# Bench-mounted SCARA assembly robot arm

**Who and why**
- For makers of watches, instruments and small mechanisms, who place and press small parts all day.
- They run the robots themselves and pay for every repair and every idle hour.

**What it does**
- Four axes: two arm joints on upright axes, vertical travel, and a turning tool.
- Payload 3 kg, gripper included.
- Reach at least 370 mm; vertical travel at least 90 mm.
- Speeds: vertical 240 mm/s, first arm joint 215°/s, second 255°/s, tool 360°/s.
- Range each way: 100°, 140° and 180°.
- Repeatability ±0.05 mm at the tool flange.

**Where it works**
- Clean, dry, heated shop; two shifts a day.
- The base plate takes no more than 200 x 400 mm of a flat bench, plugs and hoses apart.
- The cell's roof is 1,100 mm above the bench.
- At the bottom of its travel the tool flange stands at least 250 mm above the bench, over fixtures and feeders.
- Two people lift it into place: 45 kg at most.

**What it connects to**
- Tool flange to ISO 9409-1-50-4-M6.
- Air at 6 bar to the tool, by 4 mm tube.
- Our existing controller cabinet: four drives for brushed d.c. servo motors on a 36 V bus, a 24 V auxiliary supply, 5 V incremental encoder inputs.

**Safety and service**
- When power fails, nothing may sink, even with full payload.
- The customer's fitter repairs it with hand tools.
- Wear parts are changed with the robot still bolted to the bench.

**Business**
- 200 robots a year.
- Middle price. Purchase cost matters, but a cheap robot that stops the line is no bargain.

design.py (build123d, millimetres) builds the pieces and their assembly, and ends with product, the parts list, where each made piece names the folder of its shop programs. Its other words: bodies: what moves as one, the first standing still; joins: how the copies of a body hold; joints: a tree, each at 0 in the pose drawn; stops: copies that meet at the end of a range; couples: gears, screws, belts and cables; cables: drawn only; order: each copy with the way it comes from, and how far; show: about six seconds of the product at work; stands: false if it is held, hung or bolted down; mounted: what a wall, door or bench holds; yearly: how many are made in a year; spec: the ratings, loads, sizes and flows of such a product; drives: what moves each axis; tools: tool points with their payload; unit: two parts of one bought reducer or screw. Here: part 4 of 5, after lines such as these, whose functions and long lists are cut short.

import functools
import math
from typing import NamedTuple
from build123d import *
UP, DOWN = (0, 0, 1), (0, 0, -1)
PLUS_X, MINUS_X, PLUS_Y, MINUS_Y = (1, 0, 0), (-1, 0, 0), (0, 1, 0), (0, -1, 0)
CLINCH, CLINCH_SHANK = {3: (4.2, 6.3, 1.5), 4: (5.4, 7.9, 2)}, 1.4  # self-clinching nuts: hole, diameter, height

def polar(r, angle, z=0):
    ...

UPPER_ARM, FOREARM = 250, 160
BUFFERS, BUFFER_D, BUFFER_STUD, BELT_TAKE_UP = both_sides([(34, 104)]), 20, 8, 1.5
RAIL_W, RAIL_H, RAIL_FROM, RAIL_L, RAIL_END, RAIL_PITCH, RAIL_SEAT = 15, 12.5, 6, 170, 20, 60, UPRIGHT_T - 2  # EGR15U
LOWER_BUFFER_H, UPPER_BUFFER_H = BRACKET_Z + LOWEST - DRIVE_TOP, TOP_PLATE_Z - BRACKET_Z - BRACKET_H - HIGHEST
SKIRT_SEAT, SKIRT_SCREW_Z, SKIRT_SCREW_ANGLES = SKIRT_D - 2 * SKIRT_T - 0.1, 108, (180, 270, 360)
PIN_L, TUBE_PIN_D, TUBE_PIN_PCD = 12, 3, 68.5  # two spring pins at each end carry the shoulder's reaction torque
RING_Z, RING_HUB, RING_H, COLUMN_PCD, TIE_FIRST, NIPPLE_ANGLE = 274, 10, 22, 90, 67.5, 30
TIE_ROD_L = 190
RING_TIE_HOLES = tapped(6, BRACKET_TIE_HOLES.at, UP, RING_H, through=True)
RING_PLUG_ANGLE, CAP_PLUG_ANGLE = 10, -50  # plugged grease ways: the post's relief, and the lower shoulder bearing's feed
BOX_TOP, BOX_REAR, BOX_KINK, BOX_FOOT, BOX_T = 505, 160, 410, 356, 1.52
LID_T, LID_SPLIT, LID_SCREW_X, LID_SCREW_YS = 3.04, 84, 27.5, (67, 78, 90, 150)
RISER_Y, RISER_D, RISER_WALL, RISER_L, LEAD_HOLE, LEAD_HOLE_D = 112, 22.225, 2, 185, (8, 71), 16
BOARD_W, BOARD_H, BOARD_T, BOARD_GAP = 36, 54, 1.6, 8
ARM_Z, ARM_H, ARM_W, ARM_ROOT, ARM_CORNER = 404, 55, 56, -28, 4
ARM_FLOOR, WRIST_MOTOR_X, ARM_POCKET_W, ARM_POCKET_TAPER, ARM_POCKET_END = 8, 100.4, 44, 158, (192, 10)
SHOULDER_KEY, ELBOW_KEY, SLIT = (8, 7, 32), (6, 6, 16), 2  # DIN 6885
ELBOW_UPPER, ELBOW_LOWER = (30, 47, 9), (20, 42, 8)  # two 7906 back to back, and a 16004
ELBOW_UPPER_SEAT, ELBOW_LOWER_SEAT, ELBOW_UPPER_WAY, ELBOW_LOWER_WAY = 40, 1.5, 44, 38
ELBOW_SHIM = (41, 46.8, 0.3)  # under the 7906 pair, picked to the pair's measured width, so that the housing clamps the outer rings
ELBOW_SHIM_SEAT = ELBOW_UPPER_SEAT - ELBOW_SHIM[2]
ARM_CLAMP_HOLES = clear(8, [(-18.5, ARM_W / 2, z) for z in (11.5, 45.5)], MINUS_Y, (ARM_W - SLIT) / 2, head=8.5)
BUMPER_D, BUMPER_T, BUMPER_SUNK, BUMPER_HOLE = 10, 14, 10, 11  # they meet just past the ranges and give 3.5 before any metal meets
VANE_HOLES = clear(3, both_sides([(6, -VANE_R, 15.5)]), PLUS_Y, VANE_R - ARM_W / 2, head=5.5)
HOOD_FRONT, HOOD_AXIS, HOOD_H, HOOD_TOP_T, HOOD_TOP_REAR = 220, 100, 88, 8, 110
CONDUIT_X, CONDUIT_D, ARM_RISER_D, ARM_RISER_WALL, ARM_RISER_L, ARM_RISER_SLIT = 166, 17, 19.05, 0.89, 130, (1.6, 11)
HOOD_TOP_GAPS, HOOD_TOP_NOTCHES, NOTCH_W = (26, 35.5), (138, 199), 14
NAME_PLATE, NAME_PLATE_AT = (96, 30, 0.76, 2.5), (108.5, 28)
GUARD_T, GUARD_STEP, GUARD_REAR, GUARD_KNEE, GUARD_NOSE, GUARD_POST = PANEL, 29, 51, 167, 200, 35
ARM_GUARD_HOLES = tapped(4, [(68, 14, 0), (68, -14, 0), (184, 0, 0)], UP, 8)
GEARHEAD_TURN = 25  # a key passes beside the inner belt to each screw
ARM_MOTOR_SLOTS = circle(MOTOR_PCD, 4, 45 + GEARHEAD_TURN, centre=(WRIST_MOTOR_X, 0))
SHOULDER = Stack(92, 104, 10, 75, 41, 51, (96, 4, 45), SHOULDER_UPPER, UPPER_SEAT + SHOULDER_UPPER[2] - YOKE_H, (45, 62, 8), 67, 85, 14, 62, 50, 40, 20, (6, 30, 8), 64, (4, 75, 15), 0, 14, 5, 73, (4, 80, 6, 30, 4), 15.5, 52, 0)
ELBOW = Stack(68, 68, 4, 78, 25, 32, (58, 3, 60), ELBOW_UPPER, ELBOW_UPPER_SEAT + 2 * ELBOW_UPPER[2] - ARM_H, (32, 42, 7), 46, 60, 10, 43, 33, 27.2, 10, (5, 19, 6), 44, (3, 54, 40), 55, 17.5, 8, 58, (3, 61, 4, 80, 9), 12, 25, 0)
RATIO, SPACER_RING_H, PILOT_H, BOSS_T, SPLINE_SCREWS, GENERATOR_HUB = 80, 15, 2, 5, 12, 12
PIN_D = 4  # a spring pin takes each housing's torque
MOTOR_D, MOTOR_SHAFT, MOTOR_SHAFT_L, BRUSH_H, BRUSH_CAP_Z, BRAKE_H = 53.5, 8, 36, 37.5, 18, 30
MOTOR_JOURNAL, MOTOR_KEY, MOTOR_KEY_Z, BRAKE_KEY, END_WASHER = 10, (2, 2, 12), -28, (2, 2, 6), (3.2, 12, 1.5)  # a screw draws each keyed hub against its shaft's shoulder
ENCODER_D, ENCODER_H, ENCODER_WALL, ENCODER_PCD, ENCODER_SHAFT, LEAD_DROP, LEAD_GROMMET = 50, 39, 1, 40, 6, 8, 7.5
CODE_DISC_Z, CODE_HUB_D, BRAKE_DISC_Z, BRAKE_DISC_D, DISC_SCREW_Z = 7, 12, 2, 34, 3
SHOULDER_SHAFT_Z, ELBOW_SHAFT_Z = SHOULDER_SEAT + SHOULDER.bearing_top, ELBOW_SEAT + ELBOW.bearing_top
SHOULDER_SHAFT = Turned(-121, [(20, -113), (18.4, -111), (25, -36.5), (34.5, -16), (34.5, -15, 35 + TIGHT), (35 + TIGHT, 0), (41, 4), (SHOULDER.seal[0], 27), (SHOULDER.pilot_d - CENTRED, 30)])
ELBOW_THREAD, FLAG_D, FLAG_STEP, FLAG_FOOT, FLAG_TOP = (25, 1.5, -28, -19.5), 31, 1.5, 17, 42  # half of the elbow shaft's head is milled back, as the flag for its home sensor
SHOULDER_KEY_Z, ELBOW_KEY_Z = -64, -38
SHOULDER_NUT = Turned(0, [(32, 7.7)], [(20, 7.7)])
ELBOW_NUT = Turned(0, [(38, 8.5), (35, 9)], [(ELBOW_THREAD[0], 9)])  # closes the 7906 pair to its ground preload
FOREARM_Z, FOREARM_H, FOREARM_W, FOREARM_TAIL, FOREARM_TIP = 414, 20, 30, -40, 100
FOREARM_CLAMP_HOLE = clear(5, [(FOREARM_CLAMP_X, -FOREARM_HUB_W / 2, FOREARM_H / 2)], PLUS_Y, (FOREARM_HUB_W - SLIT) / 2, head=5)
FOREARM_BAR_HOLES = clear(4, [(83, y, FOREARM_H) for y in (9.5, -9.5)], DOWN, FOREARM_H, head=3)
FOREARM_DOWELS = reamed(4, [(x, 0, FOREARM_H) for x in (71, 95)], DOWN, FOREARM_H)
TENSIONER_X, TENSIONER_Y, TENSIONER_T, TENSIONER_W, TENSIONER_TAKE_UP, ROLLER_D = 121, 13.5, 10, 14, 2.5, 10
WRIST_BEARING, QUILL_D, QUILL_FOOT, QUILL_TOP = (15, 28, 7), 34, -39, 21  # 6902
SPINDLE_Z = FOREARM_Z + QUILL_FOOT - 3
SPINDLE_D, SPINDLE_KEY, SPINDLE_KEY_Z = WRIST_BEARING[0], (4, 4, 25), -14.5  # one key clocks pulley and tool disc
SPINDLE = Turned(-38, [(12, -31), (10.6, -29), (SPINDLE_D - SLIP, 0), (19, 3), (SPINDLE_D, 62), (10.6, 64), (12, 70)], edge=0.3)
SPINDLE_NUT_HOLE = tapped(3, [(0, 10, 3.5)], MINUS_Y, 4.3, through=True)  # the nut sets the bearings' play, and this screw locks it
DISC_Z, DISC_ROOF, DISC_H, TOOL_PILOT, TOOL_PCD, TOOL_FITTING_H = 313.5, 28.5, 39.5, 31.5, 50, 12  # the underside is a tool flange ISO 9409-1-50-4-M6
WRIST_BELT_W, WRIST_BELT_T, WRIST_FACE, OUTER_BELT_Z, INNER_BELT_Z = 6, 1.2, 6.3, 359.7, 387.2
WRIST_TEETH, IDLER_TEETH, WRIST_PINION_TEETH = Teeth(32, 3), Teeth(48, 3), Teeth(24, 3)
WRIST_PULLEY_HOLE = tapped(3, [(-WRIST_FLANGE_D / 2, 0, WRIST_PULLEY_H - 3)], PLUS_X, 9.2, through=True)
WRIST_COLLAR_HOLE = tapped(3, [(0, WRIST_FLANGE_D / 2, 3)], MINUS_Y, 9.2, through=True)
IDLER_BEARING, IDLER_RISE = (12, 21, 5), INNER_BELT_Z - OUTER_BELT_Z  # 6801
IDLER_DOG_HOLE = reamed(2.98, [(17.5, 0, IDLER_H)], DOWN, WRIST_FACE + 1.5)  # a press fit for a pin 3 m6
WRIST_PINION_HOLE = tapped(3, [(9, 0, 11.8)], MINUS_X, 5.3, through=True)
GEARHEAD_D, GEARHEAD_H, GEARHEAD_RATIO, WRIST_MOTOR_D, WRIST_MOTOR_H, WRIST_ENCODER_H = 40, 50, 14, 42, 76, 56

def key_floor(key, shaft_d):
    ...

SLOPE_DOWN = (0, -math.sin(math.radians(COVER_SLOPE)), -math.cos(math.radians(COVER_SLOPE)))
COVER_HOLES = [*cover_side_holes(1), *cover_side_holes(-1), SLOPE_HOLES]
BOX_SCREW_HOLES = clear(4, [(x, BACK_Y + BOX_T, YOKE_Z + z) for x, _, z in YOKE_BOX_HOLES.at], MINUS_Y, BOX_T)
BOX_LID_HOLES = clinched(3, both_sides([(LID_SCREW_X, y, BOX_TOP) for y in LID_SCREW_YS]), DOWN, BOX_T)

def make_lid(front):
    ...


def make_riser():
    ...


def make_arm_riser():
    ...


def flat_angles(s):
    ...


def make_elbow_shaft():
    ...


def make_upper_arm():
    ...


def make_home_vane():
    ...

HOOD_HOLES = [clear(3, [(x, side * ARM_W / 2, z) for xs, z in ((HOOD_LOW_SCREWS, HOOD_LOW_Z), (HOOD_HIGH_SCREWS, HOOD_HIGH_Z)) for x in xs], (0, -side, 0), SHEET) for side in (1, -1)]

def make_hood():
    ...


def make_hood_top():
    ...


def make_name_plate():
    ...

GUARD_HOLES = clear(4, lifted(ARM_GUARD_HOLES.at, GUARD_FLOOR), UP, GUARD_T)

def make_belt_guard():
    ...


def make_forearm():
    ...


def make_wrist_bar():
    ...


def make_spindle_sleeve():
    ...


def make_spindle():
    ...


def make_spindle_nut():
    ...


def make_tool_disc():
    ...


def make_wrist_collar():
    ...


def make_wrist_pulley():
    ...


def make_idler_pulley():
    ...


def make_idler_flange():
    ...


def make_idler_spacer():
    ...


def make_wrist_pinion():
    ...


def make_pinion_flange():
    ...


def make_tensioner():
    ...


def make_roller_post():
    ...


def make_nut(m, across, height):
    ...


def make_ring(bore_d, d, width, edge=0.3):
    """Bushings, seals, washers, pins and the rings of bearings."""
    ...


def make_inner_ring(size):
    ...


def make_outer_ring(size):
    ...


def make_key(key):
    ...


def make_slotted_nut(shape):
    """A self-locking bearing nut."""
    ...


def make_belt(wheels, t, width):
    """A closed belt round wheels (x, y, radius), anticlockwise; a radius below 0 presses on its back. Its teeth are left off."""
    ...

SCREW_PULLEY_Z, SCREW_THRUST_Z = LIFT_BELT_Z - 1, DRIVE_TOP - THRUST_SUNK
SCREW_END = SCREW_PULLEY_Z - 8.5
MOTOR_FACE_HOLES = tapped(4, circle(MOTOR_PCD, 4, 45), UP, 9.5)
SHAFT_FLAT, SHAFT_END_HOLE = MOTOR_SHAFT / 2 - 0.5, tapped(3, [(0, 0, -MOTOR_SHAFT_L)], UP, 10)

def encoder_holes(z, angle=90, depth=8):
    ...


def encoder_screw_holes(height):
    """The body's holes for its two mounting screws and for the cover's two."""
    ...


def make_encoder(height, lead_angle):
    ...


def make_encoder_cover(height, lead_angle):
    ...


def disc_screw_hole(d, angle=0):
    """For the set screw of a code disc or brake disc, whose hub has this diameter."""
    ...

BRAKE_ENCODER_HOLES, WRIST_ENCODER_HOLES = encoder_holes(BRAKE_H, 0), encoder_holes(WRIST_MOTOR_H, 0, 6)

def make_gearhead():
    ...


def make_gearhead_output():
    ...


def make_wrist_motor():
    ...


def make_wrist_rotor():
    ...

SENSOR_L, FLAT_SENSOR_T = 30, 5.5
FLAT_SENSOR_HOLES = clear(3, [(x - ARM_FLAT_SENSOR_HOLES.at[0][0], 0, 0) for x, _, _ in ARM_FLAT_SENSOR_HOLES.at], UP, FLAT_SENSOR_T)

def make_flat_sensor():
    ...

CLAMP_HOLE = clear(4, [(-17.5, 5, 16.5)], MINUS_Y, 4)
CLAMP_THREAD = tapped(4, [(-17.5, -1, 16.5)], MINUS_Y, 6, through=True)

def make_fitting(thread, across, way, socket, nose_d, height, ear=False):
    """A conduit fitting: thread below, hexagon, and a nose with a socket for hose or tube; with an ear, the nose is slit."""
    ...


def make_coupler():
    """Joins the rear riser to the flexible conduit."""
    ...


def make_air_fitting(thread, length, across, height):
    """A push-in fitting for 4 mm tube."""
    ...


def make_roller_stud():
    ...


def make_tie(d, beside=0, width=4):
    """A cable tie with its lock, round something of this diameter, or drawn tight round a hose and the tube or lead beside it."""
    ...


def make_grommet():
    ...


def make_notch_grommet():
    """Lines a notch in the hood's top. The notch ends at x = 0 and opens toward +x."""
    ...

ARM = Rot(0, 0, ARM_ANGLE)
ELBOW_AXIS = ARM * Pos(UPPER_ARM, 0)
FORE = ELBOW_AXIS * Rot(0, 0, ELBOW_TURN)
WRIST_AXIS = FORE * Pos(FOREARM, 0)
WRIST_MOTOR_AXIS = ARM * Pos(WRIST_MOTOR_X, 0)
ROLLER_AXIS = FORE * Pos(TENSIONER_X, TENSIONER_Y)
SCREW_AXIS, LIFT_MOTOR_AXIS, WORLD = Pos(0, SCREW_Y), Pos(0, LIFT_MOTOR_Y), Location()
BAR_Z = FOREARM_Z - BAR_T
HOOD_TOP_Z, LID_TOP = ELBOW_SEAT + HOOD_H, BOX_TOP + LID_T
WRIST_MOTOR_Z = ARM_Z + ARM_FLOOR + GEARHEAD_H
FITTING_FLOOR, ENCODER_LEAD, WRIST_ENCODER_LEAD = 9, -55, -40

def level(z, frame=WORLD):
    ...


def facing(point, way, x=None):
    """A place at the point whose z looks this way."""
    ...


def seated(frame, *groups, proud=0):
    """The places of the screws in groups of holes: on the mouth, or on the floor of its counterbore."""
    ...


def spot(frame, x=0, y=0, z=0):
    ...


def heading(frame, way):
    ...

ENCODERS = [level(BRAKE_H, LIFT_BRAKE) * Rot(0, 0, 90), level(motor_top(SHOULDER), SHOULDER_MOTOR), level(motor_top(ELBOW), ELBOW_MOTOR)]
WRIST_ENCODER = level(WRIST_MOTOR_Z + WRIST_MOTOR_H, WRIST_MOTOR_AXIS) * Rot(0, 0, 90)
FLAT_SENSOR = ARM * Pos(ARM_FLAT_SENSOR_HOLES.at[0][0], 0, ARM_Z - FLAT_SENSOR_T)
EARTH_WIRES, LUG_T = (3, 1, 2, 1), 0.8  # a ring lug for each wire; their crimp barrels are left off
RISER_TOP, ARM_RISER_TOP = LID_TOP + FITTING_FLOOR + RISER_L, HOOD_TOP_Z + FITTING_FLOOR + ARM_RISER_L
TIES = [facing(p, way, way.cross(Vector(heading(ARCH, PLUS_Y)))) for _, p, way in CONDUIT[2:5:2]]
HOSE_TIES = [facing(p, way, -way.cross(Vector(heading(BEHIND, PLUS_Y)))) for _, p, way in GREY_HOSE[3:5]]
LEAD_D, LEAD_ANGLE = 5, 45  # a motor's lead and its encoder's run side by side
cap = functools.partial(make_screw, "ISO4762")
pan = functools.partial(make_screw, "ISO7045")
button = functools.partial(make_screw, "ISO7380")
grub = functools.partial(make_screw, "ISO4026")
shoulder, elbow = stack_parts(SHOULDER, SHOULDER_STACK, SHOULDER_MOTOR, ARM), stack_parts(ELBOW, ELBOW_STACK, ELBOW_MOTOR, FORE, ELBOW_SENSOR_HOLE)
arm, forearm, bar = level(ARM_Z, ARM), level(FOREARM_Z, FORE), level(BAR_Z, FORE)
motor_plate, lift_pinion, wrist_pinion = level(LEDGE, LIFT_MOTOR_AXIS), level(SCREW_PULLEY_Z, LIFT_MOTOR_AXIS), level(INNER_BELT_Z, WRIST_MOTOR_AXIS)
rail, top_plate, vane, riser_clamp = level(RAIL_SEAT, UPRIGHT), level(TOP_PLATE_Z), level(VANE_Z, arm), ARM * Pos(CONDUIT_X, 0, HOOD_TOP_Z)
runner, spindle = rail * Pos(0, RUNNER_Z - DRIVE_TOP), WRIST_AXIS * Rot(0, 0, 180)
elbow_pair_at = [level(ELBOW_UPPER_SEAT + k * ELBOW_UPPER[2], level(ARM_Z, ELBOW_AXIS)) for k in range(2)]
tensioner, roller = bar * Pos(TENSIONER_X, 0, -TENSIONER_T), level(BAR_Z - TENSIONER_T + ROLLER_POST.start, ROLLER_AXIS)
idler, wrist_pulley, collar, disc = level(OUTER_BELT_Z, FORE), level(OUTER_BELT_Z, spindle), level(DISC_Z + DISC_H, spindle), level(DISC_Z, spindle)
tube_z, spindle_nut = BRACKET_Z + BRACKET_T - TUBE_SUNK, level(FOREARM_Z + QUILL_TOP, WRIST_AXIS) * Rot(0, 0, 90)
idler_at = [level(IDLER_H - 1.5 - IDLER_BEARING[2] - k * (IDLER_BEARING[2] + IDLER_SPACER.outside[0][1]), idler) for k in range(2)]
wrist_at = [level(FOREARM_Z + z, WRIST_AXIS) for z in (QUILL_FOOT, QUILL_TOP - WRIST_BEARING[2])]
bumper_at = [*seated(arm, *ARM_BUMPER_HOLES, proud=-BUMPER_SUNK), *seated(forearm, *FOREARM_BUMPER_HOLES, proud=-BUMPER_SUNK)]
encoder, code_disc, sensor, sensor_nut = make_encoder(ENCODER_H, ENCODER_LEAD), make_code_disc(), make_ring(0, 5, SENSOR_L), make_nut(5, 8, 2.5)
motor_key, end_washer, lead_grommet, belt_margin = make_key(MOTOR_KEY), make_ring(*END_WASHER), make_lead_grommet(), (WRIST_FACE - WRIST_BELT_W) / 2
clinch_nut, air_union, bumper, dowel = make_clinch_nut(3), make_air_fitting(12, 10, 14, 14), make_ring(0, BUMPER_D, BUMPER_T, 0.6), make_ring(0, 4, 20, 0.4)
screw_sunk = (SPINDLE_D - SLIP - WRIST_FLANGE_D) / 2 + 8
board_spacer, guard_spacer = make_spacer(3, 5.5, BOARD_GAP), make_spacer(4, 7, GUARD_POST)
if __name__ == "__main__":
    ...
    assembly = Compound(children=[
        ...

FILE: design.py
        level(BOX_TOP) * make_lid(True),  # Front lid-1
        level(BOX_TOP) * make_lid(False),  # Rear lid-1
        *[place * pan(3, 6) for place in seated(WORLD, BOX_LID_HOLES, proud=LID_T)],  # Lid screw
        Pos(*LEAD_HOLE, BOX_TOP) * make_grommet(),  # Grommet-1
        Pos(0, RISER_Y, RISER_TOP - RISER_L) * make_riser(),  # Rear riser-1
        Pos(0, RISER_Y, RISER_TOP) * make_coupler(),  # Conduit coupler-1
        *[level(-2, place) * make_tie(CONDUIT_D, 4) for place in TIES],  # Conduit tie
        *[level(-2, place) * make_tie(22, 4) for place in HOSE_TIES],  # Hose tie

        arm * make_upper_arm(),  # Upper arm-1
        *[place * cap(8, 45) for place in seated(arm, ARM_CLAMP_HOLES)],  # Arm clamp screw
        *[place * bumper for place in bumper_at],  # Stop bumper
        vane * make_home_vane(),  # Home vane-1
        *[place * cap(3, 12) for place in seated(vane, VANE_HOLES)],  # Vane screw
        arm * facing((NAME_PLATE_AT[0], ARM_W / 2, NAME_PLATE_AT[1]), PLUS_Y, MINUS_X) * make_name_plate(),  # Name plate-1
        level(ARM_H, arm) * make_hood(),  # Arm hood-1
        level(HOOD_TOP_Z - HOOD_TOP_T, ARM) * make_hood_top(),  # Hood top-1
        *[ARM * Pos(x, 0, HOOD_TOP_Z - HOOD_TOP_T) * Rot(0, 0, a) * make_notch_grommet() for x, a in zip(HOOD_TOP_NOTCHES, (180, 0))],  # Notch grommet
        *[place * pan(3, 6) for place in seated(level(ARM_H, arm), *HOOD_HOLES)],  # Hood screw
        riser_clamp * make_fitting(20, 36, 14, ARM_RISER_D, 28, 21, ear=True),  # Riser clamp fitting-1
        seated(riser_clamp, CLAMP_HOLE)[0] * pan(4, 12),  # Riser clamp screw-1
        ARM * Pos(CONDUIT_X, 0, ARM_RISER_TOP - ARM_RISER_L) * make_arm_riser(),  # Arm riser-1
        arm * make_belt_guard(),  # Belt guard-1
        *[place * guard_spacer for place in seated(arm, ARM_GUARD_HOLES)],  # Guard spacer
        *[place * button(4, 8) for place in seated(arm, GUARD_HOLES)],  # Guard screw
        FLAT_SENSOR * make_flat_sensor(),  # Wrist home sensor-1
        *[place * cap(3, 12) for place in seated(FLAT_SENSOR, FLAT_SENSOR_HOLES)],  # Wrist sensor screw
        level(ARM_Z + ELBOW_SHIM_SEAT, ELBOW_AXIS) * make_ring(*ELBOW_SHIM, 0),  # Elbow shim-1
        *[place * make_inner_ring(ELBOW_UPPER) for place in elbow_pair_at],  # Upper elbow bearing inner ring
        *[place * make_outer_ring(ELBOW_UPPER) for place in elbow_pair_at],  # Upper elbow bearing outer ring
        level(ARM_Z + ELBOW_LOWER_SEAT, ELBOW_AXIS) * make_inner_ring(ELBOW_LOWER),  # Lower elbow bearing inner ring-1
        level(ARM_Z + ELBOW_LOWER_SEAT, ELBOW_AXIS) * make_outer_ring(ELBOW_LOWER),  # Lower elbow bearing outer ring-1
        level(ELBOW_SHAFT_Z, FORE) * make_elbow_shaft(),  # Elbow shaft-1
        FORE * Pos(key_floor(ELBOW_KEY, ELBOW_LOWER[0]), 0, ELBOW_SHAFT_Z + ELBOW_KEY_Z) * make_key(ELBOW_KEY),  # Elbow key-1
        level(-ELBOW_NUT.inside[0][1], elbow_pair_at[0]) * make_slotted_nut(ELBOW_NUT),  # Elbow lock nut-1
        elbow["housing"],  # Elbow housing-1
        elbow["seal"],  # Elbow seal-1
        elbow["spline"],  # Elbow circular spline-1
        elbow["cup"],  # Elbow flexspline-1
        elbow["generator"],  # Elbow wave generator-1
        elbow["ring"],  # Elbow spacer ring-1
        elbow["adapter"],  # Elbow adapter-1
        elbow["bell"],  # Elbow motor bell-1
        elbow["case"],  # Elbow motor case-1
        elbow["brushes"],  # Elbow brush holder-1
        elbow["rotor"],  # Elbow rotor-1
        *[place * cap(4, 12) for place in elbow["feet"]],  # Elbow housing screw
        *[place * cap(5, 16) for place in elbow["cup screws"]],  # Elbow cup screw
        *[place * cap(3, 25) for place in elbow["ring screws"]],  # Elbow spline screw
        *[place * cap(3, 16) for place in elbow["adapter screws"]],  # Elbow adapter screw

        level(ARM_Z + ARM_FLOOR, WRIST_MOTOR_AXIS) * Rot(0, 0, GEARHEAD_TURN) * make_gearhead(),  # Wrist gearbox-1
        level(ARM_Z + ARM_FLOOR, WRIST_MOTOR_AXIS) * make_gearhead_output(),  # Wrist gearbox output-1
        level(WRIST_MOTOR_Z, WRIST_MOTOR_AXIS) * make_wrist_motor(),  # Wrist motor-1
        level(WRIST_MOTOR_Z, WRIST_MOTOR_AXIS) * make_wrist_rotor(),  # Wrist rotor-1
        WRIST_ENCODER * make_encoder(WRIST_ENCODER_H, WRIST_ENCODER_LEAD),  # Wrist encoder-1
        level(CODE_DISC_Z, WRIST_ENCODER) * code_disc,  # Wrist code disc-1
        WRIST_ENCODER * make_encoder_cover(WRIST_ENCODER_H, WRIST_ENCODER_LEAD),  # Wrist encoder cover-1
        *[arm * facing(p, DOWN) * cap(4, 16) for p in ARM_MOTOR_SLOTS],  # Gearbox screw
        wrist_pinion * make_wrist_pinion(),  # Wrist pinion-1
        wrist_pinion * make_pinion_flange(),  # Pinion flange-1
        seated(wrist_pinion, WRIST_PINION_HOLE, proud=-0.5)[0] * grub(3, 5),  # Wrist pinion screw-1
        level(INNER_BELT_Z + belt_margin, ARM) * make_belt([(WRIST_MOTOR_X, 0, WRIST_PINION_TEETH.tip_d / 2), (UPPER_ARM, 0, IDLER_TEETH.tip_d / 2)], WRIST_BELT_T, WRIST_BELT_W),  # Inner wrist belt-1
        idler * make_idler_pulley(),  # Idler pulley-1
        idler * make_idler_flange(),  # Idler flange-1
        idler * Pos(IDLER_DOG_HOLE.at[0]) * Pos(0, 0, -4) * make_ring(0, 3, 8),  # Home dog-1
        *[place * make_inner_ring(IDLER_BEARING) for place in idler_at],  # Idler bearing inner ring
        *[place * make_outer_ring(IDLER_BEARING) for place in idler_at],  # Idler bearing outer ring
        level(IDLER_BEARING[2], idler_at[1]) * make_idler_spacer(),  # Idler spacer-1
        level(-2, idler_at[1]) * make_ring(5.3, 15, 2, 0),  # Idler washer-1
        idler_at[1] * facing((0, 0, -2), DOWN) * button(5, 12),  # Idler screw-1
        level(belt_margin, idler) * make_belt([(0, 0, WRIST_TEETH.tip_d / 2), (FOREARM, 0, WRIST_TEETH.tip_d / 2), (TENSIONER_X, TENSIONER_Y, -ROLLER_D / 2 - WRIST_BELT_T)], WRIST_BELT_T, WRIST_BELT_W),  # Outer wrist belt-1

        forearm * make_forearm(),  # Forearm-1
        seated(forearm, FOREARM_CLAMP_HOLE)[0] * cap(5, 25),  # Forearm clamp screw-1
        bar * make_wrist_bar(),  # Wrist bar-1
        *[place * cap(4, 25) for place in seated(forearm, FOREARM_BAR_HOLES)],  # Wrist bar screw
        *[forearm * Pos(x, y, -10) * dowel for x, y, _ in FOREARM_DOWELS.at],  # Wrist bar dowel
        tensioner * make_tensioner(),  # Tensioner block-1
        tensioner * facing((0, 0, 0), DOWN) * cap(4, 20),  # Tensioner screw-1
        level(BAR_Z - TENSIONER_T, ROLLER_AXIS) * make_roller_post(),  # Roller post-1
        roller * make_roller_stud(),  # Roller stud-1
        level(-7.55, roller) * make_ring(4.06, ROLLER_D, 7, 0.2),  # Tension roller-1
        level(FOREARM_Z, WRIST_AXIS) * make_spindle_sleeve(),  # Spindle sleeve-1
        *[place * make_inner_ring(WRIST_BEARING) for place in wrist_at],  # Wrist bearing inner ring
        *[place * make_outer_ring(WRIST_BEARING) for place in wrist_at],  # Wrist bearing outer ring
        level(SPINDLE_Z, spindle) * make_spindle(),  # Spindle-1
        spindle * Pos(key_floor(SPINDLE_KEY, SPINDLE_D), 0, SPINDLE_Z + SPINDLE_KEY_Z) * make_key(SPINDLE_KEY),  # Spindle key-1
        spindle_nut * make_spindle_nut(),  # Spindle nut-1
        seated(spindle_nut, SPINDLE_NUT_HOLE)[0] * grub(3, 4),  # Spindle nut screw-1
        level(SPINDLE_Z + SPINDLE.outside[-1][1], WRIST_AXIS) * make_air_fitting(5, 5, 8, 4.5),  # Rotary air fitting-1
        wrist_pulley * make_wrist_pulley(),  # Wrist pulley-1
        collar * make_wrist_collar(),  # Wrist collar-1
        *[place * grub(3, 8) for place in (*seated(wrist_pulley, WRIST_PULLEY_HOLE, proud=screw_sunk), *seated(collar, WRIST_COLLAR_HOLE, proud=screw_sunk))],  # Wrist pulley screw
        disc * make_tool_disc(),  # Tool disc-1
        level(DISC_ROOF - 6, disc) * make_nut(12, 18, 6),  # Tool nut-1
        spindle * facing((0, 0, SPINDLE_Z + SPINDLE.start), DOWN) * make_air_fitting(8, 5.5, 10, TOOL_FITTING_H),  # Tool air fitting-1
    ])


# ======== The product

ORANGE, WHITE, JET = "#dc7a20 paint", "#f3f1ea paint", "#1f1a1b paint"
UMBER_ANODISED, BLACK_ANODISED = "#4a211f anodised aluminium", "#1f1a1b anodised aluminium"
ALUMINIUM, SHEET_STEEL, SHEET_ALUMINIUM, SHAFT_STEEL = "aluminium 6061-T6", "steel DC01", "aluminium 5052-H32", "alloy steel 42CrMo4"
BODIES = {name: [] for name in ("base", "ball screw", "lift rotor", "carriage", "shoulder rotor", "upper arm", "elbow rotor", "forearm", "wrist gear", "wrist rotor", "idler", "roller", "spindle")}


def thread(male, d, pitch, z0, z1):
    return {"male": male, "d": d, "pitch": pitch, "from": [0, 0, z0], "to": [0, 0, z1]}


def threads_of(*groups):
    return [{"male": False, "d": h.tap, "pitch": h.pitch, "from": list(p), "to": list(Vector(p) + Vector(h.way) * h.thread)} for h in groups for p in h.at]


def made(name, material, finish, threads=()):
    return {name: {"folder": name.lower().replace(" ", "_"), "material": material, "finish": finish, **({"threads": threads} if threads else {})}}


def bought(name, what, finish="steel", grams=0, threads=(), material="steel"):
    return {name: {"bought": what, "finish": finish, "material": material, **({"grams": grams} if grams else {}), **({"threads": threads} if threads else {})}}


def standard(what, *names, finish="blackened steel"):
    return {name: {"bought": what, "finish": finish} for name in names}


def bearing(name, what):
    return {f"{name} bearing {ring} ring": {"bought": what, "finish": "steel", "material": "bearing steel 100Cr6"} for ring in ("inner", "outer")}


def servo(name, s, what, grams):
    """A brushed servo motor: bell, magnet case, brush holder and rotor."""
    return {
        **bought(f"{name} motor bell", what, "aluminium", 90, threads_of(MOTOR_FACE_HOLES), "aluminium"),
        **bought(f"{name} motor case", what, JET, round(0.52 * (grams - 240))),
        **bought(f"{name} brush holder", what, "aluminium", 150, threads_of(encoder_holes(BRUSH_H)), "aluminium"),
        **bought(f"{name} rotor", what, "steel", round(0.48 * (grams - 240)), threads_of(SHAFT_END_HOLE)),
    }


def joint_drive(name, s, size, grams):
    what = f"strain wave reducer, long cup set size {size}, {RATIO}:1, with Oldham hub, bore 8 keyed"
    return {
        **made(f"{name} housing", ALUMINIUM, UMBER_ANODISED),
        **made(f"{name} spacer ring", ALUMINIUM, UMBER_ANODISED),
        **made(f"{name} adapter", ALUMINIUM, BLACK_ANODISED),
        **bought(f"{name} seal", "lip seal {} x {} x {}".format(*s.seal), "black rubber", material="rubber NBR"),
        **bought(f"{name} circular spline", what, grams=round(0.52 * grams)),
        **bought(f"{name} flexspline", what, grams=round(0.16 * grams)),
        **bought(f"{name} wave generator", what, grams=round(0.32 * grams)),
    }


def every(name, count, first=1):
    return [f"{name}-{k}" for k in range(first, first + count)]


def put(body, copies, way=UP, travel=60, **more):
    """A step of the assembly. body: the link that carries the copies, or one link for each."""
    copies = [c if c[-1].isdigit() or c[0] == "@" else c + "-1" for c in ([copies] if isinstance(copies, str) else copies)]
    for k, copy in enumerate(copies):
        if body:
            BODIES[body if isinstance(body, str) else body[k]].append(copy)
    return {"put": copies, **(more or {"from": list(way), "travel": travel})}


def group(name, way, travel, *steps, first=()):
    """first: a short move off its place, before the long one."""
    more = {"path": [list(first), [travel * v for v in way]]} if first else {}
    return [{"group": name, "steps": list(steps)}, put(None, "@" + name, way, travel, **more)]


def rings(name, k=1):
    return [f"{name} bearing inner ring-{k}", f"{name} bearing outer ring-{k}"]


def radially(body, name, ways, first=1, travel=30):
    return [put(body, f"{name}-{first + k}", [round(v, 5) for v in way], travel) for k, way in enumerate(ways)]


def earth_steps(body, k, way, travel=60):
    """The lugs and the screw of the k-th earth point."""
    lugs = every("Earth lug", EARTH_WIRES[k - 1], sum(EARTH_WIRES[:k - 1]) + 1)
    return [put(body, copy, way, travel) for copy in [*reversed(lugs), f"Earth screw-{k}"]]


def motor_parts(name):
    return [f"{name} motor bell", f"{name} motor case", f"{name} brush holder", f"{name} rotor"]


def encoder_steps(k, fixed, rotor):
    return [
        put([fixed, rotor], [f"Encoder-{k}", f"Code disc-{k}"]),
        put(fixed, every("Encoder screw", 2, 2 * k - 1)),
        put(rotor, f"Disc screw-{k}", heading(ENCODERS[k - 1], PLUS_X), 30),
        put(fixed, f"Encoder cover-{k}"),
        put(fixed, every("Encoder cover screw", 2, 2 * k - 1)),
        put(fixed, f"Lead grommet-{k}", heading(ENCODERS[k - 1], polar(1, ENCODER_LEAD)), 10),
    ]


def hub_steps(k, rotor, hub, key_way):
    """Key, hub, washer and screw on the k-th motor's shaft."""
    return [put(rotor, f"Motor key-{k}", key_way, 30), *[put(rotor, copy, DOWN) for copy in (hub, f"Shaft end washer-{k}", f"Shaft end screw-{k}")]]

def stack_steps(name, k, s, frame, fixed, moving):
    """Housing, cup set and motor of the k-th rotary joint."""
    rotor, plug_way = f"{name.lower()} rotor", heading(frame, polar(1, s.plug_angle))
    feet = [put(fixed, f"{name} housing screw-{n + 1}", path=[[0, 0, s.flat_top - s.flange_t - 8], heading(frame, polar(30, a))]) for n, a in enumerate(flat_angles(s))]
    return [
        put(fixed, f"Housing pin-{k}"),
        *group(f"{name} housing", UP, 100, put(fixed, f"{name} housing"), put(fixed, f"{name} seal", DOWN if s.bearing_top > 0 else UP, 100)),
        *feet,
        put(moving, f"{name} flexspline", UP, 80),
        put(moving, every(f"{name} cup screw", s.cup_screws[2]), UP, 80),
        put(fixed, f"{name} circular spline"),
        put(fixed, f"{name} spacer ring"),
        put(fixed, every(f"{name} spline screw", SPLINE_SCREWS)),
        *group(f"{name} motor", UP, 80,
               put([fixed, fixed, fixed, rotor], motor_parts(name)),
               put(fixed, f"{name} adapter", DOWN),
               put(fixed, every("Motor screw", 4, 4 * k - 3), DOWN),
               *hub_steps(k + 1, rotor, f"{name} wave generator", plug_way),
               *encoder_steps(k + 1, fixed, rotor)),
        put(fixed, every(f"{name} adapter screw", s.adapter_screws[2]), UP, 25),
        put(fixed, f"Access plug-{k}", plug_way, 20),
        put(fixed, f"Motor tie-{k}", in_place="tied"),
    ]


def hinge(name, on, moves, frame, z, span=None):
    return {"name": name, "type": "hinge", "on": on, "moves": moves, "at": spot(frame, z=z), "axis": list(UP), **({"range": span} if span else {})}


def pressed(ring, *pairs):
    return [[f"{name} bearing {ring} ring-{k}", other, "press"] for name, k, other in pairs]


ARM_FRONT, ARM_BACK, ARM_OUT = heading(ARM, PLUS_Y), heading(ARM, MINUS_Y), heading(ARM, PLUS_X)
FORE_FRONT, FORE_BACK, FORE_OUT = heading(FORE, PLUS_Y), heading(FORE, MINUS_Y), heading(FORE, PLUS_X)
SOCKET_NUTS, SLOPE_NUTS, LID_NUTS = every("Clinch nut", 8), every("Clinch nut", 2, 9), every("Clinch nut", 8, 11)
WRIST_DRIVE = f"DC servo 24 V 30 W, 0.1 N m at 3000 rpm and 1.7 A, with planetary gearbox {GEARHEAD_RATIO}:1"
LIFT_GUIDE = f"profile rail guide, rail EGR15U x {RAIL_L} with one preloaded block EGW15SB"

ORDER = [
    put("base", "Base"),
    put("base", "Post", UP, 80),
    put("base", ["Lower post screw", "Upper post screw"], MINUS_Y),
    put("base", "Sleeve foot", UP, 300),
    put("base", every("Foot screw", 4)),
    *group("lift drive", UP, 300,
           put("base", "Drive plate"),
           put("base", every("Upright dowel", 2)),
           *[put(["ball screw", "base"], rings("Thrust", k)) for k in (1, 2)],
           put("base", "Bearing block"),
           put("base", every("Block screw", 4), DOWN),
           put("base", every("Lower buffer", 2))),
    put("base", every("Drive plate screw", 2), UP, 200),  # these and the upright's are tightened once the carriage has lined the rail up with the post
    *group("upright", UP, 200,
           put("base", "Upright"),
           put(["base", "carriage"], ["Guide rail", "Guide block"], MINUS_Y),
           put("base", every("Rail screw", 3), MINUS_Y),
           put("base", every("Proximity sensor", 3), PLUS_Y),
           put("base", every("Sensor nut", 3), PLUS_Y)),
    put("base", every("Upright screw", 2), UP, 200),
    put("base", "Sleeve", UP, 300),
    *group("column", UP, 300,
           put("carriage", "Shoulder bracket"),
           put(["upper arm", "carriage"], rings("Lower shoulder"), UP, 130),
           put("carriage", "Bearing cap", path=[[0, 0, 5], [0, -100, 0]]),
           put("carriage", every("Bearing cap screw", 4), DOWN),
           put("carriage", "Grease plug-2", polar(1, CAP_PLUG_ANGLE)),
           put("upper arm", "Shoulder spacer", UP, 130),
           *group("upper arm", ARM_OUT, 100, put("upper arm", "Upper arm"), put("upper arm", "Home vane", ARM_BACK), put("upper arm", every("Vane screw", 2), ARM_BACK)),
           *group("shoulder shaft", UP, 140,
                  put("upper arm", "Shoulder shaft"),
                  put(["upper arm", "carriage"], rings("Upper shoulder"), DOWN, 130),
                  put("upper arm", "Shoulder key", ARM_OUT)),
           put("upper arm", "Shoulder lock nut", DOWN),
           put("upper arm", every("Arm clamp screw", 2), ARM_FRONT),
           *group("head", DOWN, 60,
                  put("carriage", "Carriage ring"),
                  put("carriage", "Grease nipple", polar(1, NIPPLE_ANGLE)),
                  put("carriage", "Grease plug-1", polar(1, RING_PLUG_ANGLE)),
                  put("carriage", "Column head"),
                  put("carriage", every("Window screw", 4), UP, 80)),
           put("carriage", every("Column screw", 4), DOWN, 100),
           *group("guide", DOWN, 60,
                  put("carriage", "Carriage tube"),
                  put("carriage", ["Post bushing-1", *every("Tube pin", 2)], DOWN, 80),
                  put("carriage", ["Post bushing-2", *every("Tube pin", 2, 3)], UP, 90)),
           put("carriage", "Skirt", DOWN, 200),
           put("carriage", "Nut bracket", DOWN),
           put("carriage", every("Tie rod", 4), DOWN, 200),
           put("carriage", every("Tie nut", 4), DOWN),
           *radially("carriage", "Skirt screw", [polar(1, a) for a in SKIRT_SCREW_ANGLES])),
    put("carriage", every("Guide block screw", 2), PLUS_Y),
    *group("ball screw", UP, 130, put(["ball screw", "carriage"], ["Ball screw", "Ball nut"]), put(["ball screw", "base"], rings("Top"))),
    put("carriage", every("Ball nut screw", 4), UP, 130),
    put("ball screw", "Screw key", path=[[10, 0, 0], [0, 0, -60]]),
    put("ball screw", "Screw pulley", DOWN),
    *group("lift motor", UP, 200,
           put(["base", "base", "base", "lift rotor"], motor_parts("Lift")),
           put("base", "Motor plate", DOWN),
           put("base", every("Lift motor screw", 4), DOWN),
           *hub_steps(1, "lift rotor", "Lift pinion", PLUS_X),
           put("lift rotor", "Brake key", PLUS_X),
           put(["base", "lift rotor"], ["Lift brake", "Brake disc"]),
           put("base", every("Brake screw", 2)),
           put("lift rotor", "Disc screw-5", MINUS_X, 30),
           *encoder_steps(1, "base", "lift rotor"),
           *earth_steps("base", 2, UP), first=(0, 8, 0)),
    put("base", "Lift belt", in_place="wound"),  # like the wrist's two, an endless belt that is slipped over its pulleys
    put("base", every("Motor plate screw", 4), UP, 200),
    put("ball screw", "Screw pulley flange", DOWN),
    put("ball screw", "Pulley nut", DOWN),
    put("base", "Well cover", DOWN, 20),
    put("base", every("Well cover screw", 4), DOWN, 20),
    *group("top plate", UP, 60, put("base", "Top plate"), put("base", every("Upper buffer", 2), DOWN)),
    put("base", every("Top plate screw", 4)),
    *stack_steps("Shoulder", 1, SHOULDER, WORLD, "carriage", "upper arm"),

    put("upper arm", "Stop bumper-1", ARM_FRONT, 20),
    put("upper arm", "Stop bumper-2", ARM_BACK, 20),
    put(["forearm", "upper arm"], rings("Lower elbow"), UP, 70),
    *group("forearm", FORE_OUT, 100,
           put("forearm", "Wrist bar"),
           put("forearm", every("Wrist bar dowel", 2)),
           put("forearm", "Forearm"),
           put("forearm", every("Wrist bar screw", 2)),
           put("forearm", "Stop bumper-3", FORE_FRONT),
           put("forearm", "Stop bumper-4", FORE_BACK),
           put("forearm", "Spindle sleeve", UP, 80),
           put(["spindle", "forearm"], rings("Wrist", 1), DOWN),
           put(["spindle", "forearm"], rings("Wrist", 2)),
           put("spindle", "Spindle", DOWN, 100),
           put("spindle", "Spindle nut"),
           put("spindle", "Spindle nut screw", heading(FORE, MINUS_X), 15),
           put("spindle", "Rotary air fitting"),
           put("spindle", "Spindle key", heading(FORE, MINUS_X), 15),
           put("spindle", "Wrist pulley", DOWN),
           put("spindle", "Wrist pulley screw-1", FORE_OUT),
           put("forearm", "Tensioner block", DOWN),
           put("forearm", "Tensioner screw", DOWN),
           put("forearm", "Roller post", DOWN),
           put(["forearm", "roller"], ["Roller stud", "Tension roller"], DOWN)),
    put("upper arm", "Elbow shim"),
    *group("elbow shaft", UP, 120,
           put("forearm", "Elbow shaft"),
           *[put(["forearm", "upper arm"], rings("Upper elbow", k), DOWN, 110) for k in (2, 1)],
           put("forearm", "Elbow lock nut", DOWN, 110),
           put("forearm", "Elbow key", FORE_OUT)),
    put("forearm", "Forearm clamp screw", FORE_BACK),
    *stack_steps("Elbow", 2, ELBOW, ARM, "upper arm", "forearm"),
    put("upper arm", "Proximity sensor-5", heading(ARM, MINUS_X)),
    put("upper arm", "Sensor nut-5", heading(ARM, MINUS_X)),
    *earth_steps("upper arm", 4, UP, 80),
    *group("wrist motor", UP, 100,
           put(["upper arm", "wrist gear", "upper arm", "wrist rotor"], ["Wrist gearbox", "Wrist gearbox output", "Wrist motor", "Wrist rotor"]),
           put(["upper arm", "wrist rotor"], ["Wrist encoder", "Wrist code disc"]),
           put("upper arm", every("Encoder screw", 2, 7), UP, 80),
           put("wrist rotor", "Disc screw-4", heading(WRIST_ENCODER, PLUS_X), 30)),
    put("upper arm", every("Gearbox screw", 4), DOWN),
    *group("wrist pinion", DOWN, 60, put("wrist gear", "Wrist pinion"), put("wrist gear", "Pinion flange", DOWN)),  # with the inner belt round it
    put("wrist gear", "Wrist pinion screw", ARM_OUT, 20),
    put("upper arm", "Wrist home sensor", DOWN),
    put("upper arm", every("Wrist sensor screw", 2), DOWN),
    *group("idler", DOWN, 60,
           put("idler", "Idler pulley"),
           put("idler", "Home dog"),
           put(["forearm", "idler"], rings("Idler", 1), DOWN),
           put("forearm", "Idler spacer", DOWN),
           put(["forearm", "idler"], rings("Idler", 2), DOWN),
           put("idler", "Idler flange", DOWN)),
    put("forearm", "Idler washer", DOWN),
    put("forearm", "Idler screw", DOWN),
    put("upper arm", "Inner wrist belt", in_place="wound"),
    put("upper arm", every("Guard spacer", 3), DOWN),
    put("upper arm", "Belt guard", DOWN),
    put("upper arm", every("Guard screw", 3), DOWN),
    put("forearm", "Outer wrist belt", in_place="wound"),
    put("spindle", "Wrist collar", DOWN),
    put("spindle", "Wrist pulley screw-2", FORE_BACK, 20),
    put("spindle", "Tool disc", DOWN),
    put("spindle", "Tool nut", DOWN),
    put("spindle", "Tool air fitting", DOWN),
    put("upper arm", "Arm hood", UP, 150),
    *group("hood top", UP, 80,
           put("upper arm", "Hood top"),
           *radially("upper arm", "Notch grommet", [heading(ARM, MINUS_X), ARM_OUT]),
           put("upper arm", "Riser clamp fitting"),
           put("upper arm", "Arm riser"),
           put("upper arm", "Riser clamp screw", ARM_FRONT)),
    put("upper arm", every("Hood screw", 4), ARM_FRONT),
    put("upper arm", every("Hood screw", 4, 5), ARM_BACK),
    put("upper arm", "Wrist encoder cover", UP, 80),
    put("upper arm", every("Encoder cover screw", 2, 7)),
    put("upper arm", "Lead grommet-4", heading(WRIST_ENCODER, polar(1, WRIST_ENCODER_LEAD)), 10),
    put("upper arm", "Name plate", ARM_FRONT),

    put("carriage", "Proximity sensor-4", PLUS_Y),
    put("carriage", "Sensor nut-4", PLUS_Y),
    *earth_steps("carriage", 3, PLUS_Y),
    put("carriage", every("Board spacer", 2), PLUS_Y),
    put("carriage", "Sensor board", PLUS_Y),
    put("carriage", every("Board screw", 2), PLUS_Y),
    *group("junction box", PLUS_Y, 60,
           put("carriage", "Junction box"),
           put("carriage", "Box side", MINUS_X, 30),
           *[put("carriage", nut, path=[[0, 0, -5], [-x / 2, 0, 0], [0, 0, 20]]) for nut, (x, _, _) in zip(LID_NUTS, BOX_LID_HOLES.at)],
           put("carriage", ["Large hose fitting-2", "Small hose fitting-2"], PLUS_Y),
           put("carriage", ["Large fitting nut-2", "Small fitting nut-2"], MINUS_Y, 120)),
    *[put("carriage", f"Box screw-{k + 1}", path=[[0, 40, 0], [-x / 2, 0, 0], [0, 0, 120]]) for k, (x, _, _) in enumerate(BOX_SCREW_HOLES.at)],
    *group("front lid", UP, 20, put("carriage", "Front lid"), put("carriage", "Grommet", in_place="opened")),  # the grommet is squeezed into its hole
    *group("rear lid", UP, 40,
           put("carriage", "Rear lid"),
           put("carriage", "Large hose fitting-3"),
           put("carriage", "Large fitting nut-3", DOWN),
           put("carriage", "Rear riser"),
           put("carriage", "Conduit coupler")),
    put("carriage", every("Lid screw", 8)),
    *group("rear panel", PLUS_Y, 100,
           put("base", "Rear panel"),
           put("base", [*SOCKET_NUTS, "Earth nut"], MINUS_Y, 100),
           put("base", SLOPE_NUTS, path=[[5 * v for v in SLOPE_DOWN], [0, -100, 0]]),
           put("base", ["Power socket", "Signal socket", *every("Air union", 2), "Large hose fitting-1", "Small hose fitting-1"], PLUS_Y),
           put("base", every("Socket screw", 8), PLUS_Y),
           put("base", [*every("Union nut", 2), "Large fitting nut-1", "Small fitting nut-1"], MINUS_Y, 100),
           *earth_steps("base", 1, MINUS_Y, 100)),
    put("base", every("Panel screw", 2), PLUS_Y),
    *group("rear cover", PLUS_Y, 320, put("base", "Rear cover"), put("base", "Cover side", MINUS_X, 30)),
    *radially("base", "Cover screw", [-Vector(h.way) for h in COVER_HOLES for _ in h.at]),
    put(["carriage", "upper arm"], every("Conduit tie", 2), in_place="tied"),
    put(["base", "carriage"], every("Hose tie", 2), in_place="tied"),
    put(["carriage", "carriage", "upper arm"], every("Lead tie", 3), in_place="tied"),
]

product = {
    "name": "SCARA assembly robot with a lifting column",
    "yearly": 200,
    "pieces": {
        **made("Base", "cast iron", ORANGE),
        **made("Well cover", SHEET_STEEL, "zinc steel"),
        **made("Post", "steel C45", "steel"),
        **made("Sleeve foot", ALUMINIUM, "aluminium"),
        **made("Sleeve", ALUMINIUM, ORANGE),
        **made("Rear cover", SHEET_STEEL, ORANGE),
        **made("Cover side", SHEET_STEEL, ORANGE),
        **made("Rear panel", SHEET_STEEL, ORANGE),
        **made("Drive plate", ALUMINIUM, "aluminium"),
        **made("Bearing block", ALUMINIUM, "aluminium"),
        **made("Top plate", ALUMINIUM, "aluminium"),
        **made("Screw pulley", ALUMINIUM, "aluminium"),
        **made("Lift pinion", ALUMINIUM, "aluminium"),
        **made("Screw pulley flange", SHEET_STEEL, "zinc steel"),
        **made("Motor plate", ALUMINIUM, "aluminium"),
        **made("Upright", ALUMINIUM, "aluminium"),
        **made("Nut bracket", ALUMINIUM, BLACK_ANODISED),
        **made("Carriage tube", ALUMINIUM, "aluminium"),
        **made("Skirt", SHEET_STEEL, "#6d666b paint"),
        **made("Carriage ring", ALUMINIUM, BLACK_ANODISED, threads_of(RING_TIE_HOLES)),
        **made("Column head", ALUMINIUM, WHITE),
        **made("Shoulder bracket", "aluminium A356", WHITE),
        **made("Bearing cap", ALUMINIUM, BLACK_ANODISED),
        **made("Shoulder spacer", "steel C45", "blackened steel"),
        **made("Shoulder shaft", SHAFT_STEEL, "steel", [thread(True, 20, 1, SHOULDER_SHAFT.start, SHOULDER_SHAFT.outside[0][1])]),
        **made("Junction box", SHEET_STEEL, WHITE),
        **made("Box side", SHEET_STEEL, WHITE),
        **made("Front lid", ALUMINIUM, WHITE),
        **made("Rear lid", ALUMINIUM, WHITE),
        **made("Sensor board", "FR4", "green plastic"),
        **made("Rear riser", ALUMINIUM, BLACK_ANODISED),
        **made("Upper arm", "aluminium A356", WHITE),
        **made("Home vane", ALUMINIUM, "aluminium"),
        **made("Name plate", SHEET_ALUMINIUM, "#bdb6ad paint"),
        **made("Arm hood", SHEET_ALUMINIUM, WHITE),
        **made("Hood top", ALUMINIUM, WHITE),
        **made("Arm riser", ALUMINIUM, BLACK_ANODISED),
        **made("Belt guard", SHEET_ALUMINIUM, WHITE),
        **made("Elbow shaft", SHAFT_STEEL, "steel", [thread(True, *ELBOW_THREAD)]),
        **made("Wrist pinion", ALUMINIUM, "aluminium"),
        **made("Pinion flange", ALUMINIUM, "aluminium"),
        **made("Idler pulley", ALUMINIUM, "aluminium"),
        **made("Idler flange", ALUMINIUM, "aluminium"),
        **made("Idler spacer", "steel C45", "blackened steel"),
        **made("Forearm", ALUMINIUM, WHITE),
        **made("Wrist bar", "steel C45", "nickel"),
        **made("Tensioner block", "steel C45", "nickel"),
        **made("Roller post", "stainless steel 303", "stainless steel", [thread(True, 4, 0.7, 1.5, 7)]),
        **made("Spindle sleeve", "stainless steel 303", "stainless steel"),
        **made("Spindle", "stainless steel 303", "stainless steel", [thread(True, 12, 1, SPINDLE.start, SPINDLE.outside[0][1]), thread(True, 12, 1, 64, 70)]),
        **made("Spindle nut", "steel C45", "nickel", [thread(False, 12, 1, 0, 7), *threads_of(SPINDLE_NUT_HOLE)]),
        **made("Wrist pulley", ALUMINIUM, "aluminium"),
        **made("Wrist collar", ALUMINIUM, "aluminium"),
        **made("Tool disc", ALUMINIUM, "aluminium"),
        **joint_drive("Shoulder", SHOULDER, 25, 520),
        **joint_drive("Elbow", ELBOW, 17, 190),
        **servo("Lift", SHOULDER, "DC servo motor 30 V 120 W, 0.35 N m at 2900 rpm, long tail shaft", 1180),
        **servo("Shoulder", SHOULDER, "DC servo motor 30 V 120 W, 0.35 N m at 2900 rpm", 1180),
        **servo("Elbow", ELBOW, "DC servo motor 24 V 80 W, 0.25 N m at 3400 rpm", 850),
        **bought("Wrist gearbox", WRIST_DRIVE, "steel", 220, threads_of(MOTOR_FACE_HOLES)),
        **bought("Wrist gearbox output", WRIST_DRIVE, "steel", 110),
        **bought("Wrist motor", WRIST_DRIVE, JET, 260, threads_of(WRIST_ENCODER_HOLES)),
        **bought("Wrist rotor", WRIST_DRIVE, "steel", 150),
        **bought("Lift brake", "spring-applied brake 24 V 8 W, 0.6 N m", JET, 260, threads_of(BRAKE_ENCODER_HOLES)),
        **bought("Brake disc", "spring-applied brake 24 V 8 W, 0.6 N m", "steel", 30, threads_of(disc_screw_hole(BRAKE_DISC_D, 180))),
        **bought("Encoder", "incremental encoder 5 V, 1000 lines with index", "black plastic", 90, threads_of(encoder_screw_holes(ENCODER_H)[1]), "aluminium"),
        **bought("Encoder cover", "cover for a 50 mm encoder, 39 high", "#98969c paint", material="aluminium"),
        **bought("Code disc", "incremental encoder 5 V, 1000 lines with index", "steel", 10, threads_of(disc_screw_hole(CODE_HUB_D))),
        **bought("Wrist encoder", "incremental encoder 5 V, 500 lines with index", "black plastic", 110, threads_of(encoder_screw_holes(WRIST_ENCODER_H)[1]), "aluminium"),
        **bought("Wrist encoder cover", "cover for a 50 mm encoder, 56 high", JET, material="aluminium"),
        **bought("Wrist code disc", "incremental encoder 5 V, 500 lines with index", "steel", 10, threads_of(disc_screw_hole(CODE_HUB_D))),
        **bought("Ball screw", "ball screw 16 x 10 with machined ends", grams=290, threads=[thread(True, 10, 1, SCREW_END, SCREW_PULLEY_Z + 2)]),
        **bought("Ball nut", "ball screw 16 x 10 with machined ends", grams=220),
        **bought("Guide rail", LIFT_GUIDE, grams=210),
        **bought("Guide block", LIFT_GUIDE, grams=120),
        **bought("Post bushing", "linear ball bushing KH5070, open for greasing", grams=250),
        **bearing("Thrust", "angular contact ball bearing 7001, 12 x 28 x 8, one of a preloaded DB pair"),
        **bearing("Top", "BEARING 608"),
        **bearing("Upper shoulder", "angular contact ball bearing 7007, 35 x 62 x 14"),
        **bearing("Lower shoulder", "angular contact ball bearing 7005, 25 x 47 x 12"),
        **bearing("Upper elbow", "angular contact ball bearing 7906, 30 x 47 x 9, one of a preloaded DB pair"),
        **bearing("Lower elbow", "deep groove ball bearing 16004, 20 x 42 x 8, shielded"),
        **bearing("Idler", "BEARING 6801"),
        **bearing("Wrist", "BEARING 6902"),
        **bought("Roller stud", "cam follower CF3, 10 x 7, stud M3", threads=[thread(True, 3, 0.5, 4, 9)]),
        **bought("Tension roller", "cam follower CF3, 10 x 7, stud M3"),
        **bought("Lift belt", "toothed belt HTD 325-5M-9", "black rubber", material="rubber CR"),
        **bought("Inner wrist belt", "toothed belt 408-3GT-6", "black rubber", material="rubber CR"),
        **bought("Outer wrist belt", "toothed belt 417-3GT-6", "black rubber", material="rubber CR"),
        **bought("Screw key", "parallel key DIN 6885 A 3 x 3 x 12"),
        **bought("Shoulder key", "parallel key DIN 6885 A 8 x 7 x 32"),
        **bought("Elbow key", "parallel key DIN 6885 A 6 x 6 x 16"),
        **bought("Motor key", "parallel key DIN 6885 A 2 x 2 x 12"),
        **bought("Brake key", "parallel key DIN 6885 A 2 x 2 x 6"),
        **bought("Spindle key", "parallel key DIN 6885 A 4 x 4 x 25"),
        **bought("Shoulder lock nut", "self-locking slotted bearing nut M20 x 1", threads=[thread(False, 20, 1, 0, SHOULDER_NUT.inside[0][1])]),
        **bought("Elbow lock nut", "self-locking slotted bearing nut M25 x 1.5", threads=[thread(False, *ELBOW_THREAD[:2], 0, ELBOW_NUT.inside[0][1])]),
        **bought("Elbow shim", "bearing shim rings {} x {}, stacked to size from 0.02, 0.05 and 0.1".format(*ELBOW_SHIM[:2])),
        **bought("Shaft end washer", "thick washer {} x {} x {}".format(*END_WASHER)),
        **bought("Idler washer", "thick washer DIN 7349 M5"),
        **bought("Lower buffer", f"polyurethane buffer {BUFFER_D} x {LOWER_BUFFER_H:g} with stud M6", "#d9a441 rubber", 14, [thread(True, 6, 1, 0, -BUFFER_STUD)], "TPU"),
        **bought("Upper buffer", f"polyurethane buffer {BUFFER_D} x {UPPER_BUFFER_H:g} with stud M6", "#d9a441 rubber", 10, [thread(True, 6, 1, 0, -BUFFER_STUD)], "TPU"),
        **bought("Stop bumper", f"polyurethane bumper {BUMPER_D} x {BUMPER_T}, 90 Shore A", "#e2b45a rubber", material="TPU"),
        **bought("Proximity sensor", "inductive proximity sensor M5 x 0.5, 1 mm on all metals, 24 V NPN", "nickel", 6, [thread(True, 5, 0.5, 0, SENSOR_L)]),
        **bought("Wrist home sensor", "flat inductive proximity sensor, 3 mm, 24 V NPN", "black plastic", 6, material="PBT-GF30"),
        **bought("Power socket", "round receptacle MS3112E18-11, 11 pins of 13 A", "#5a5c3f paint", 30, material="aluminium"),
        **bought("Signal socket", "round receptacle MS3112E18-32, 32 pins of 7.5 A", "#5a5c3f paint", 30, material="aluminium"),
        **bought("Earth lug", "ring terminal M4", "nickel", material="copper"),
        **bought("Earth nut", "self-clinching nut M4", "zinc steel", threads=[thread(False, 4, 0.7, CLINCH[4][2], -CLINCH_SHANK)]),
        **bought("Clinch nut", "self-clinching nut M3", "zinc steel", threads=[thread(False, 3, 0.5, -CLINCH_SHANK, CLINCH[3][2])]),
        **bought("Housing pin", f"slotted spring pin {PIN_D} x {PIN_L} (ISO 8752)", "blackened steel", material="spring steel"),
        **bought("Tube pin", f"slotted spring pin {TUBE_PIN_D} x {PIN_L} (ISO 8752)", "blackened steel", material="spring steel"),
        **bought("Sensor nut", "thin nut M5 x 0.5", "nickel", threads=[thread(False, 5, 0.5, 0, 2.5)], material="brass"),
        **bought("Pulley nut", "thin nut M10 x 1", "blackened steel", threads=[thread(False, 10, 1, 0, 5)]),
        **bought("Tool nut", "thin nut M12 x 1", "blackened steel", threads=[thread(False, 12, 1, 0, 6)]),
        **bought("Notch grommet", "open grommet for a slot 14 wide, 8 thick", "black rubber", material="rubber"),
        **bought("Air union", "bulkhead push-in union M12 x 1 for 4 mm tube", "nickel", 14, [thread(True, 12, 1, 0, -10)], "brass"),
        **bought("Union nut", "lock nut M12 x 1", "nickel", 4, [thread(False, 12, 1, 0, 4)], "brass"),
        **bought("Rotary air fitting", "rotary push-in fitting M5 for 4 mm tube", "nickel", 0, [thread(True, 5, 0.8, 0, -5)], "brass"),
        **bought("Tool air fitting", "push-in fitting M8 x 1 for 4 mm tube", "nickel", 0, [thread(True, 8, 1, 0, -5.5)], "brass"),
        **bought("Grease nipple", "elbow grease nipple M6", "nickel", 10, [thread(True, 6, 1, 0, -6)]),
        **bought("Large hose fitting", "conduit clamp fitting M25 x 1.5", "black plastic", 16, [thread(True, 25, 1.5, 0, -8)], "PA6"),
        **bought("Small hose fitting", "conduit clamp fitting M20 x 1.5", "black plastic", 11, [thread(True, 20, 1.5, 0, -8)], "PA6"),
        **bought("Riser clamp fitting", "conduit fitting M20 x 1.5 with a screw clamp", "black plastic", 22, [thread(True, 20, 1.5, 0, -8), *threads_of(CLAMP_THREAD)], "PA6"),
        **bought("Large fitting nut", "lock nut M25 x 1.5", "black plastic", 3, [thread(False, 25, 1.5, 0, 5)], "PA6"),
        **bought("Small fitting nut", "lock nut M20 x 1.5", "black plastic", 2, [thread(False, 20, 1.5, 0, 5)], "PA6"),
        **bought("Conduit coupler", f"rubber reducing boot 22 to {CONDUIT_D}", "#3a3032 rubber", 12, material="rubber CR"),
        **bought("Grommet", "grommet 16 x 13", "black rubber", material="rubber"),
        **bought("Lead grommet", f"grommet {LEAD_GROMMET} x {LEAD_D}", "black rubber", material="rubber"),
        **bought("Board spacer", "hexagon spacer M3 x 8", "brass", 0, [thread(True, 3, 0.5, 0, -6), thread(False, 3, 0.5, BOARD_GAP, 2.5)], "brass"),
        **bought("Guard spacer", "hexagon spacer M4 x 35", "nickel", 0, [thread(True, 4, 0.7, 0, -6), thread(False, 4, 0.7, GUARD_POST, GUARD_POST - 8)], "brass"),
        **bought("Motor tie", "cable tie 200 x 4", "white plastic", material="PA6"),
        **bought("Conduit tie", "cable tie 100 x 4", "white plastic", material="PA6"),
        **bought("Hose tie", "cable tie 140 x 4", "white plastic", material="PA6"),
        **bought("Lead tie", "cable tie 100 x 2.5", "white plastic", material="PA6"),
        **standard("ISO4762 M3x10", "Encoder screw"),
        **standard("ISO4762 M3x12", "Wrist sensor screw", "Shaft end screw", "Vane screw"),
        **standard("ISO4762 M3x16", "Elbow adapter screw"),
        **standard("ISO4762 M3x25", "Brake screw", "Elbow spline screw"),
        **standard("ISO4762 M4x6", "Earth screw", finish="zinc steel"),
        **standard("ISO4762 M4x10", "Box screw"),
        **standard("ISO4762 M4x12", "Shoulder adapter screw", "Elbow housing screw"),
        **standard("ISO4762 M4x16", "Motor screw", "Gearbox screw", "Rail screw", "Guide block screw"),
        **standard("ISO4762 M4x20", "Block screw", "Lift motor screw", "Bearing cap screw", "Shoulder housing screw", "Tensioner screw"),
        **standard("ISO4762 M4x25", "Wrist bar screw", finish="zinc steel"),
        **standard("ISO4762 M4x30", "Shoulder spline screw"),
        **standard("ISO4762 M5x16", "Elbow cup screw", "Top plate screw"),
        **standard("ISO4762 M5x25", "Forearm clamp screw"),
        **standard("ISO4762 M5x20", "Ball nut screw"),
        **standard("ISO4762 M6x16", "Shoulder cup screw"),
        **standard("ISO4762 M6x25", "Drive plate screw", "Motor plate screw", "Window screw"),
        **standard("ISO4762 M6x40", "Upright screw"),
        **standard("ISO4762 M6x90", "Column screw"),
        **standard(f"ROD M6x{TIE_ROD_L}", "Tie rod", finish="zinc steel"),
        **standard("ISO4032 M6", "Tie nut", finish="zinc steel"),
        **standard("ISO4762 M8x45", "Arm clamp screw"),
        **standard("ISO7045 M3x6", "Cover screw", "Socket screw", "Board screw", "Lid screw", "Hood screw", "Encoder cover screw", finish="nickel"),
        **standard("ISO7045 M4x8", "Panel screw", "Well cover screw", finish="nickel"),
        **standard("ISO7045 M4x12", "Riser clamp screw", finish="brass"),
        **standard("ISO7380 M3x8", "Skirt screw"),
        **standard("ISO7380 M4x8", "Guard screw", finish="nickel"),
        **standard("ISO7380 M5x12", "Idler screw", finish="zinc steel"),
        **standard("ISO10642 M5x20", "Foot screw"),
        # Set screws, the screws in shaft ends, the tie rods and the thin nuts on shafts go in with medium threadlocker
        **standard("ISO4026 M3x3", "Disc screw"),
        **standard("ISO4026 M3x4", "Spindle nut screw"),
        **standard("ISO4026 M3x5", "Wrist pinion screw"),
        **standard("ISO4026 M3x8", "Wrist pulley screw"),
        **standard("ISO4026 M4x4", "Grease plug"),
        **standard("ISO4026 M6x6", "Access plug"),
        **standard("ISO4026 M6x25", "Lower post screw"),
        **standard("ISO4026 M6x35", "Upper post screw", finish="zinc steel"),
        **standard("ISO2338 4x20", "Wrist bar dowel", finish="steel"),
        **standard("ISO2338 6x20", "Upright dowel", finish="steel"),
        **standard("ISO2338 3x8", "Home dog", finish="steel"),
    },
    "bodies": BODIES,
    "joins": [
        ["Cover side-1", "Rear cover-1", "weld"],  # TIG
        ["Box side-1", "Junction box-1", "weld"],  # TIG
        ["Sleeve-1", "Sleeve foot-1", "press"],
        ["Spindle sleeve-1", "Wrist bar-1", "press"],
        ["Home dog-1", "Idler pulley-1", "press"],
        ["Idler flange-1", "Idler pulley-1", "press"],
        ["Pinion flange-1", "Wrist pinion-1", "press"],
        ["Name plate-1", "Upper arm-1", "glue"],
        ["Shoulder seal-1", "Shoulder housing-1", "press"],
        ["Elbow seal-1", "Elbow housing-1", "press"],
        ["Rear riser-1", "Large hose fitting-3", "clamp"],
        ["Conduit coupler-1", "Rear riser-1", "press"],  # a rubber boot, stretched over the tube
        ["Arm riser-1", "Riser clamp fitting-1", "clamp"],
        ["Upper arm-1", "Shoulder shaft-1", "clamp"],
        ["Forearm-1", "Elbow shaft-1", "clamp"],
        ["Motor tie-1", "Shoulder brush holder-1", "tie"],  # each of the two also takes in its motor's leads, as their strain relief
        ["Motor tie-2", "Elbow brush holder-1", "tie"],
        *[[bumper, link, "glue"] for bumper, link in zip(every("Stop bumper", 4), ["Upper arm-1"] * 2 + ["Forearm-1"] * 2)],
        *[[grommet, cover, "glue"] for grommet, cover in zip(every("Lead grommet", 4), [*every("Encoder cover", 3), "Wrist encoder cover-1"])],
        *[[pin, "Drive plate-1", "press"] for pin in every("Upright dowel", 2)],
        *[[pin, piece, "press"] for pin, end in zip(every("Tube pin", 4), ["Nut bracket-1"] * 2 + ["Carriage ring-1"] * 2) for piece in ("Carriage tube-1", end)],
        *[[bush, "Carriage tube-1", "press"] for bush in every("Post bushing", 2)],
        *[[nut, "Rear panel-1", "press"] for nut in [*SOCKET_NUTS, *SLOPE_NUTS, "Earth nut-1"]],  # the sheet flows into the nut's groove
        *[[nut, sheet, "press"] for nut, sheet in zip(LID_NUTS, ["Junction box-1", "Box side-1"] * 4)],
        *[[f"Housing pin-{k}", piece, "press"] for k, pair in ((1, ("Shoulder bracket-1", "Shoulder housing-1")), (2, ("Upper arm-1", "Elbow housing-1"))) for piece in pair],
        *[[grommet, "Hood top-1", "glue"] for grommet in every("Notch grommet", 2)],
        *[[pin, "Wrist bar-1", "press"] for pin in every("Wrist bar dowel", 2)],
        *pressed("inner", ("Top", 1, "Ball screw-1"), ("Upper shoulder", 1, "Shoulder shaft-1"), *[("Upper elbow", k, "Elbow shaft-1") for k in (1, 2)]),
        *pressed("inner", ("Lower elbow", 1, "Elbow shaft-1"), ("Wrist", 2, "Spindle-1")),  # these two are push fits, which their own balls keep from sliding down
        *pressed("outer", ("Lower elbow", 1, "Upper arm-1"), *[(name, k, seat_of) for name, seat_of in (("Idler", "Idler pulley-1"), ("Wrist", "Spindle sleeve-1")) for k in (1, 2)]),
    ],
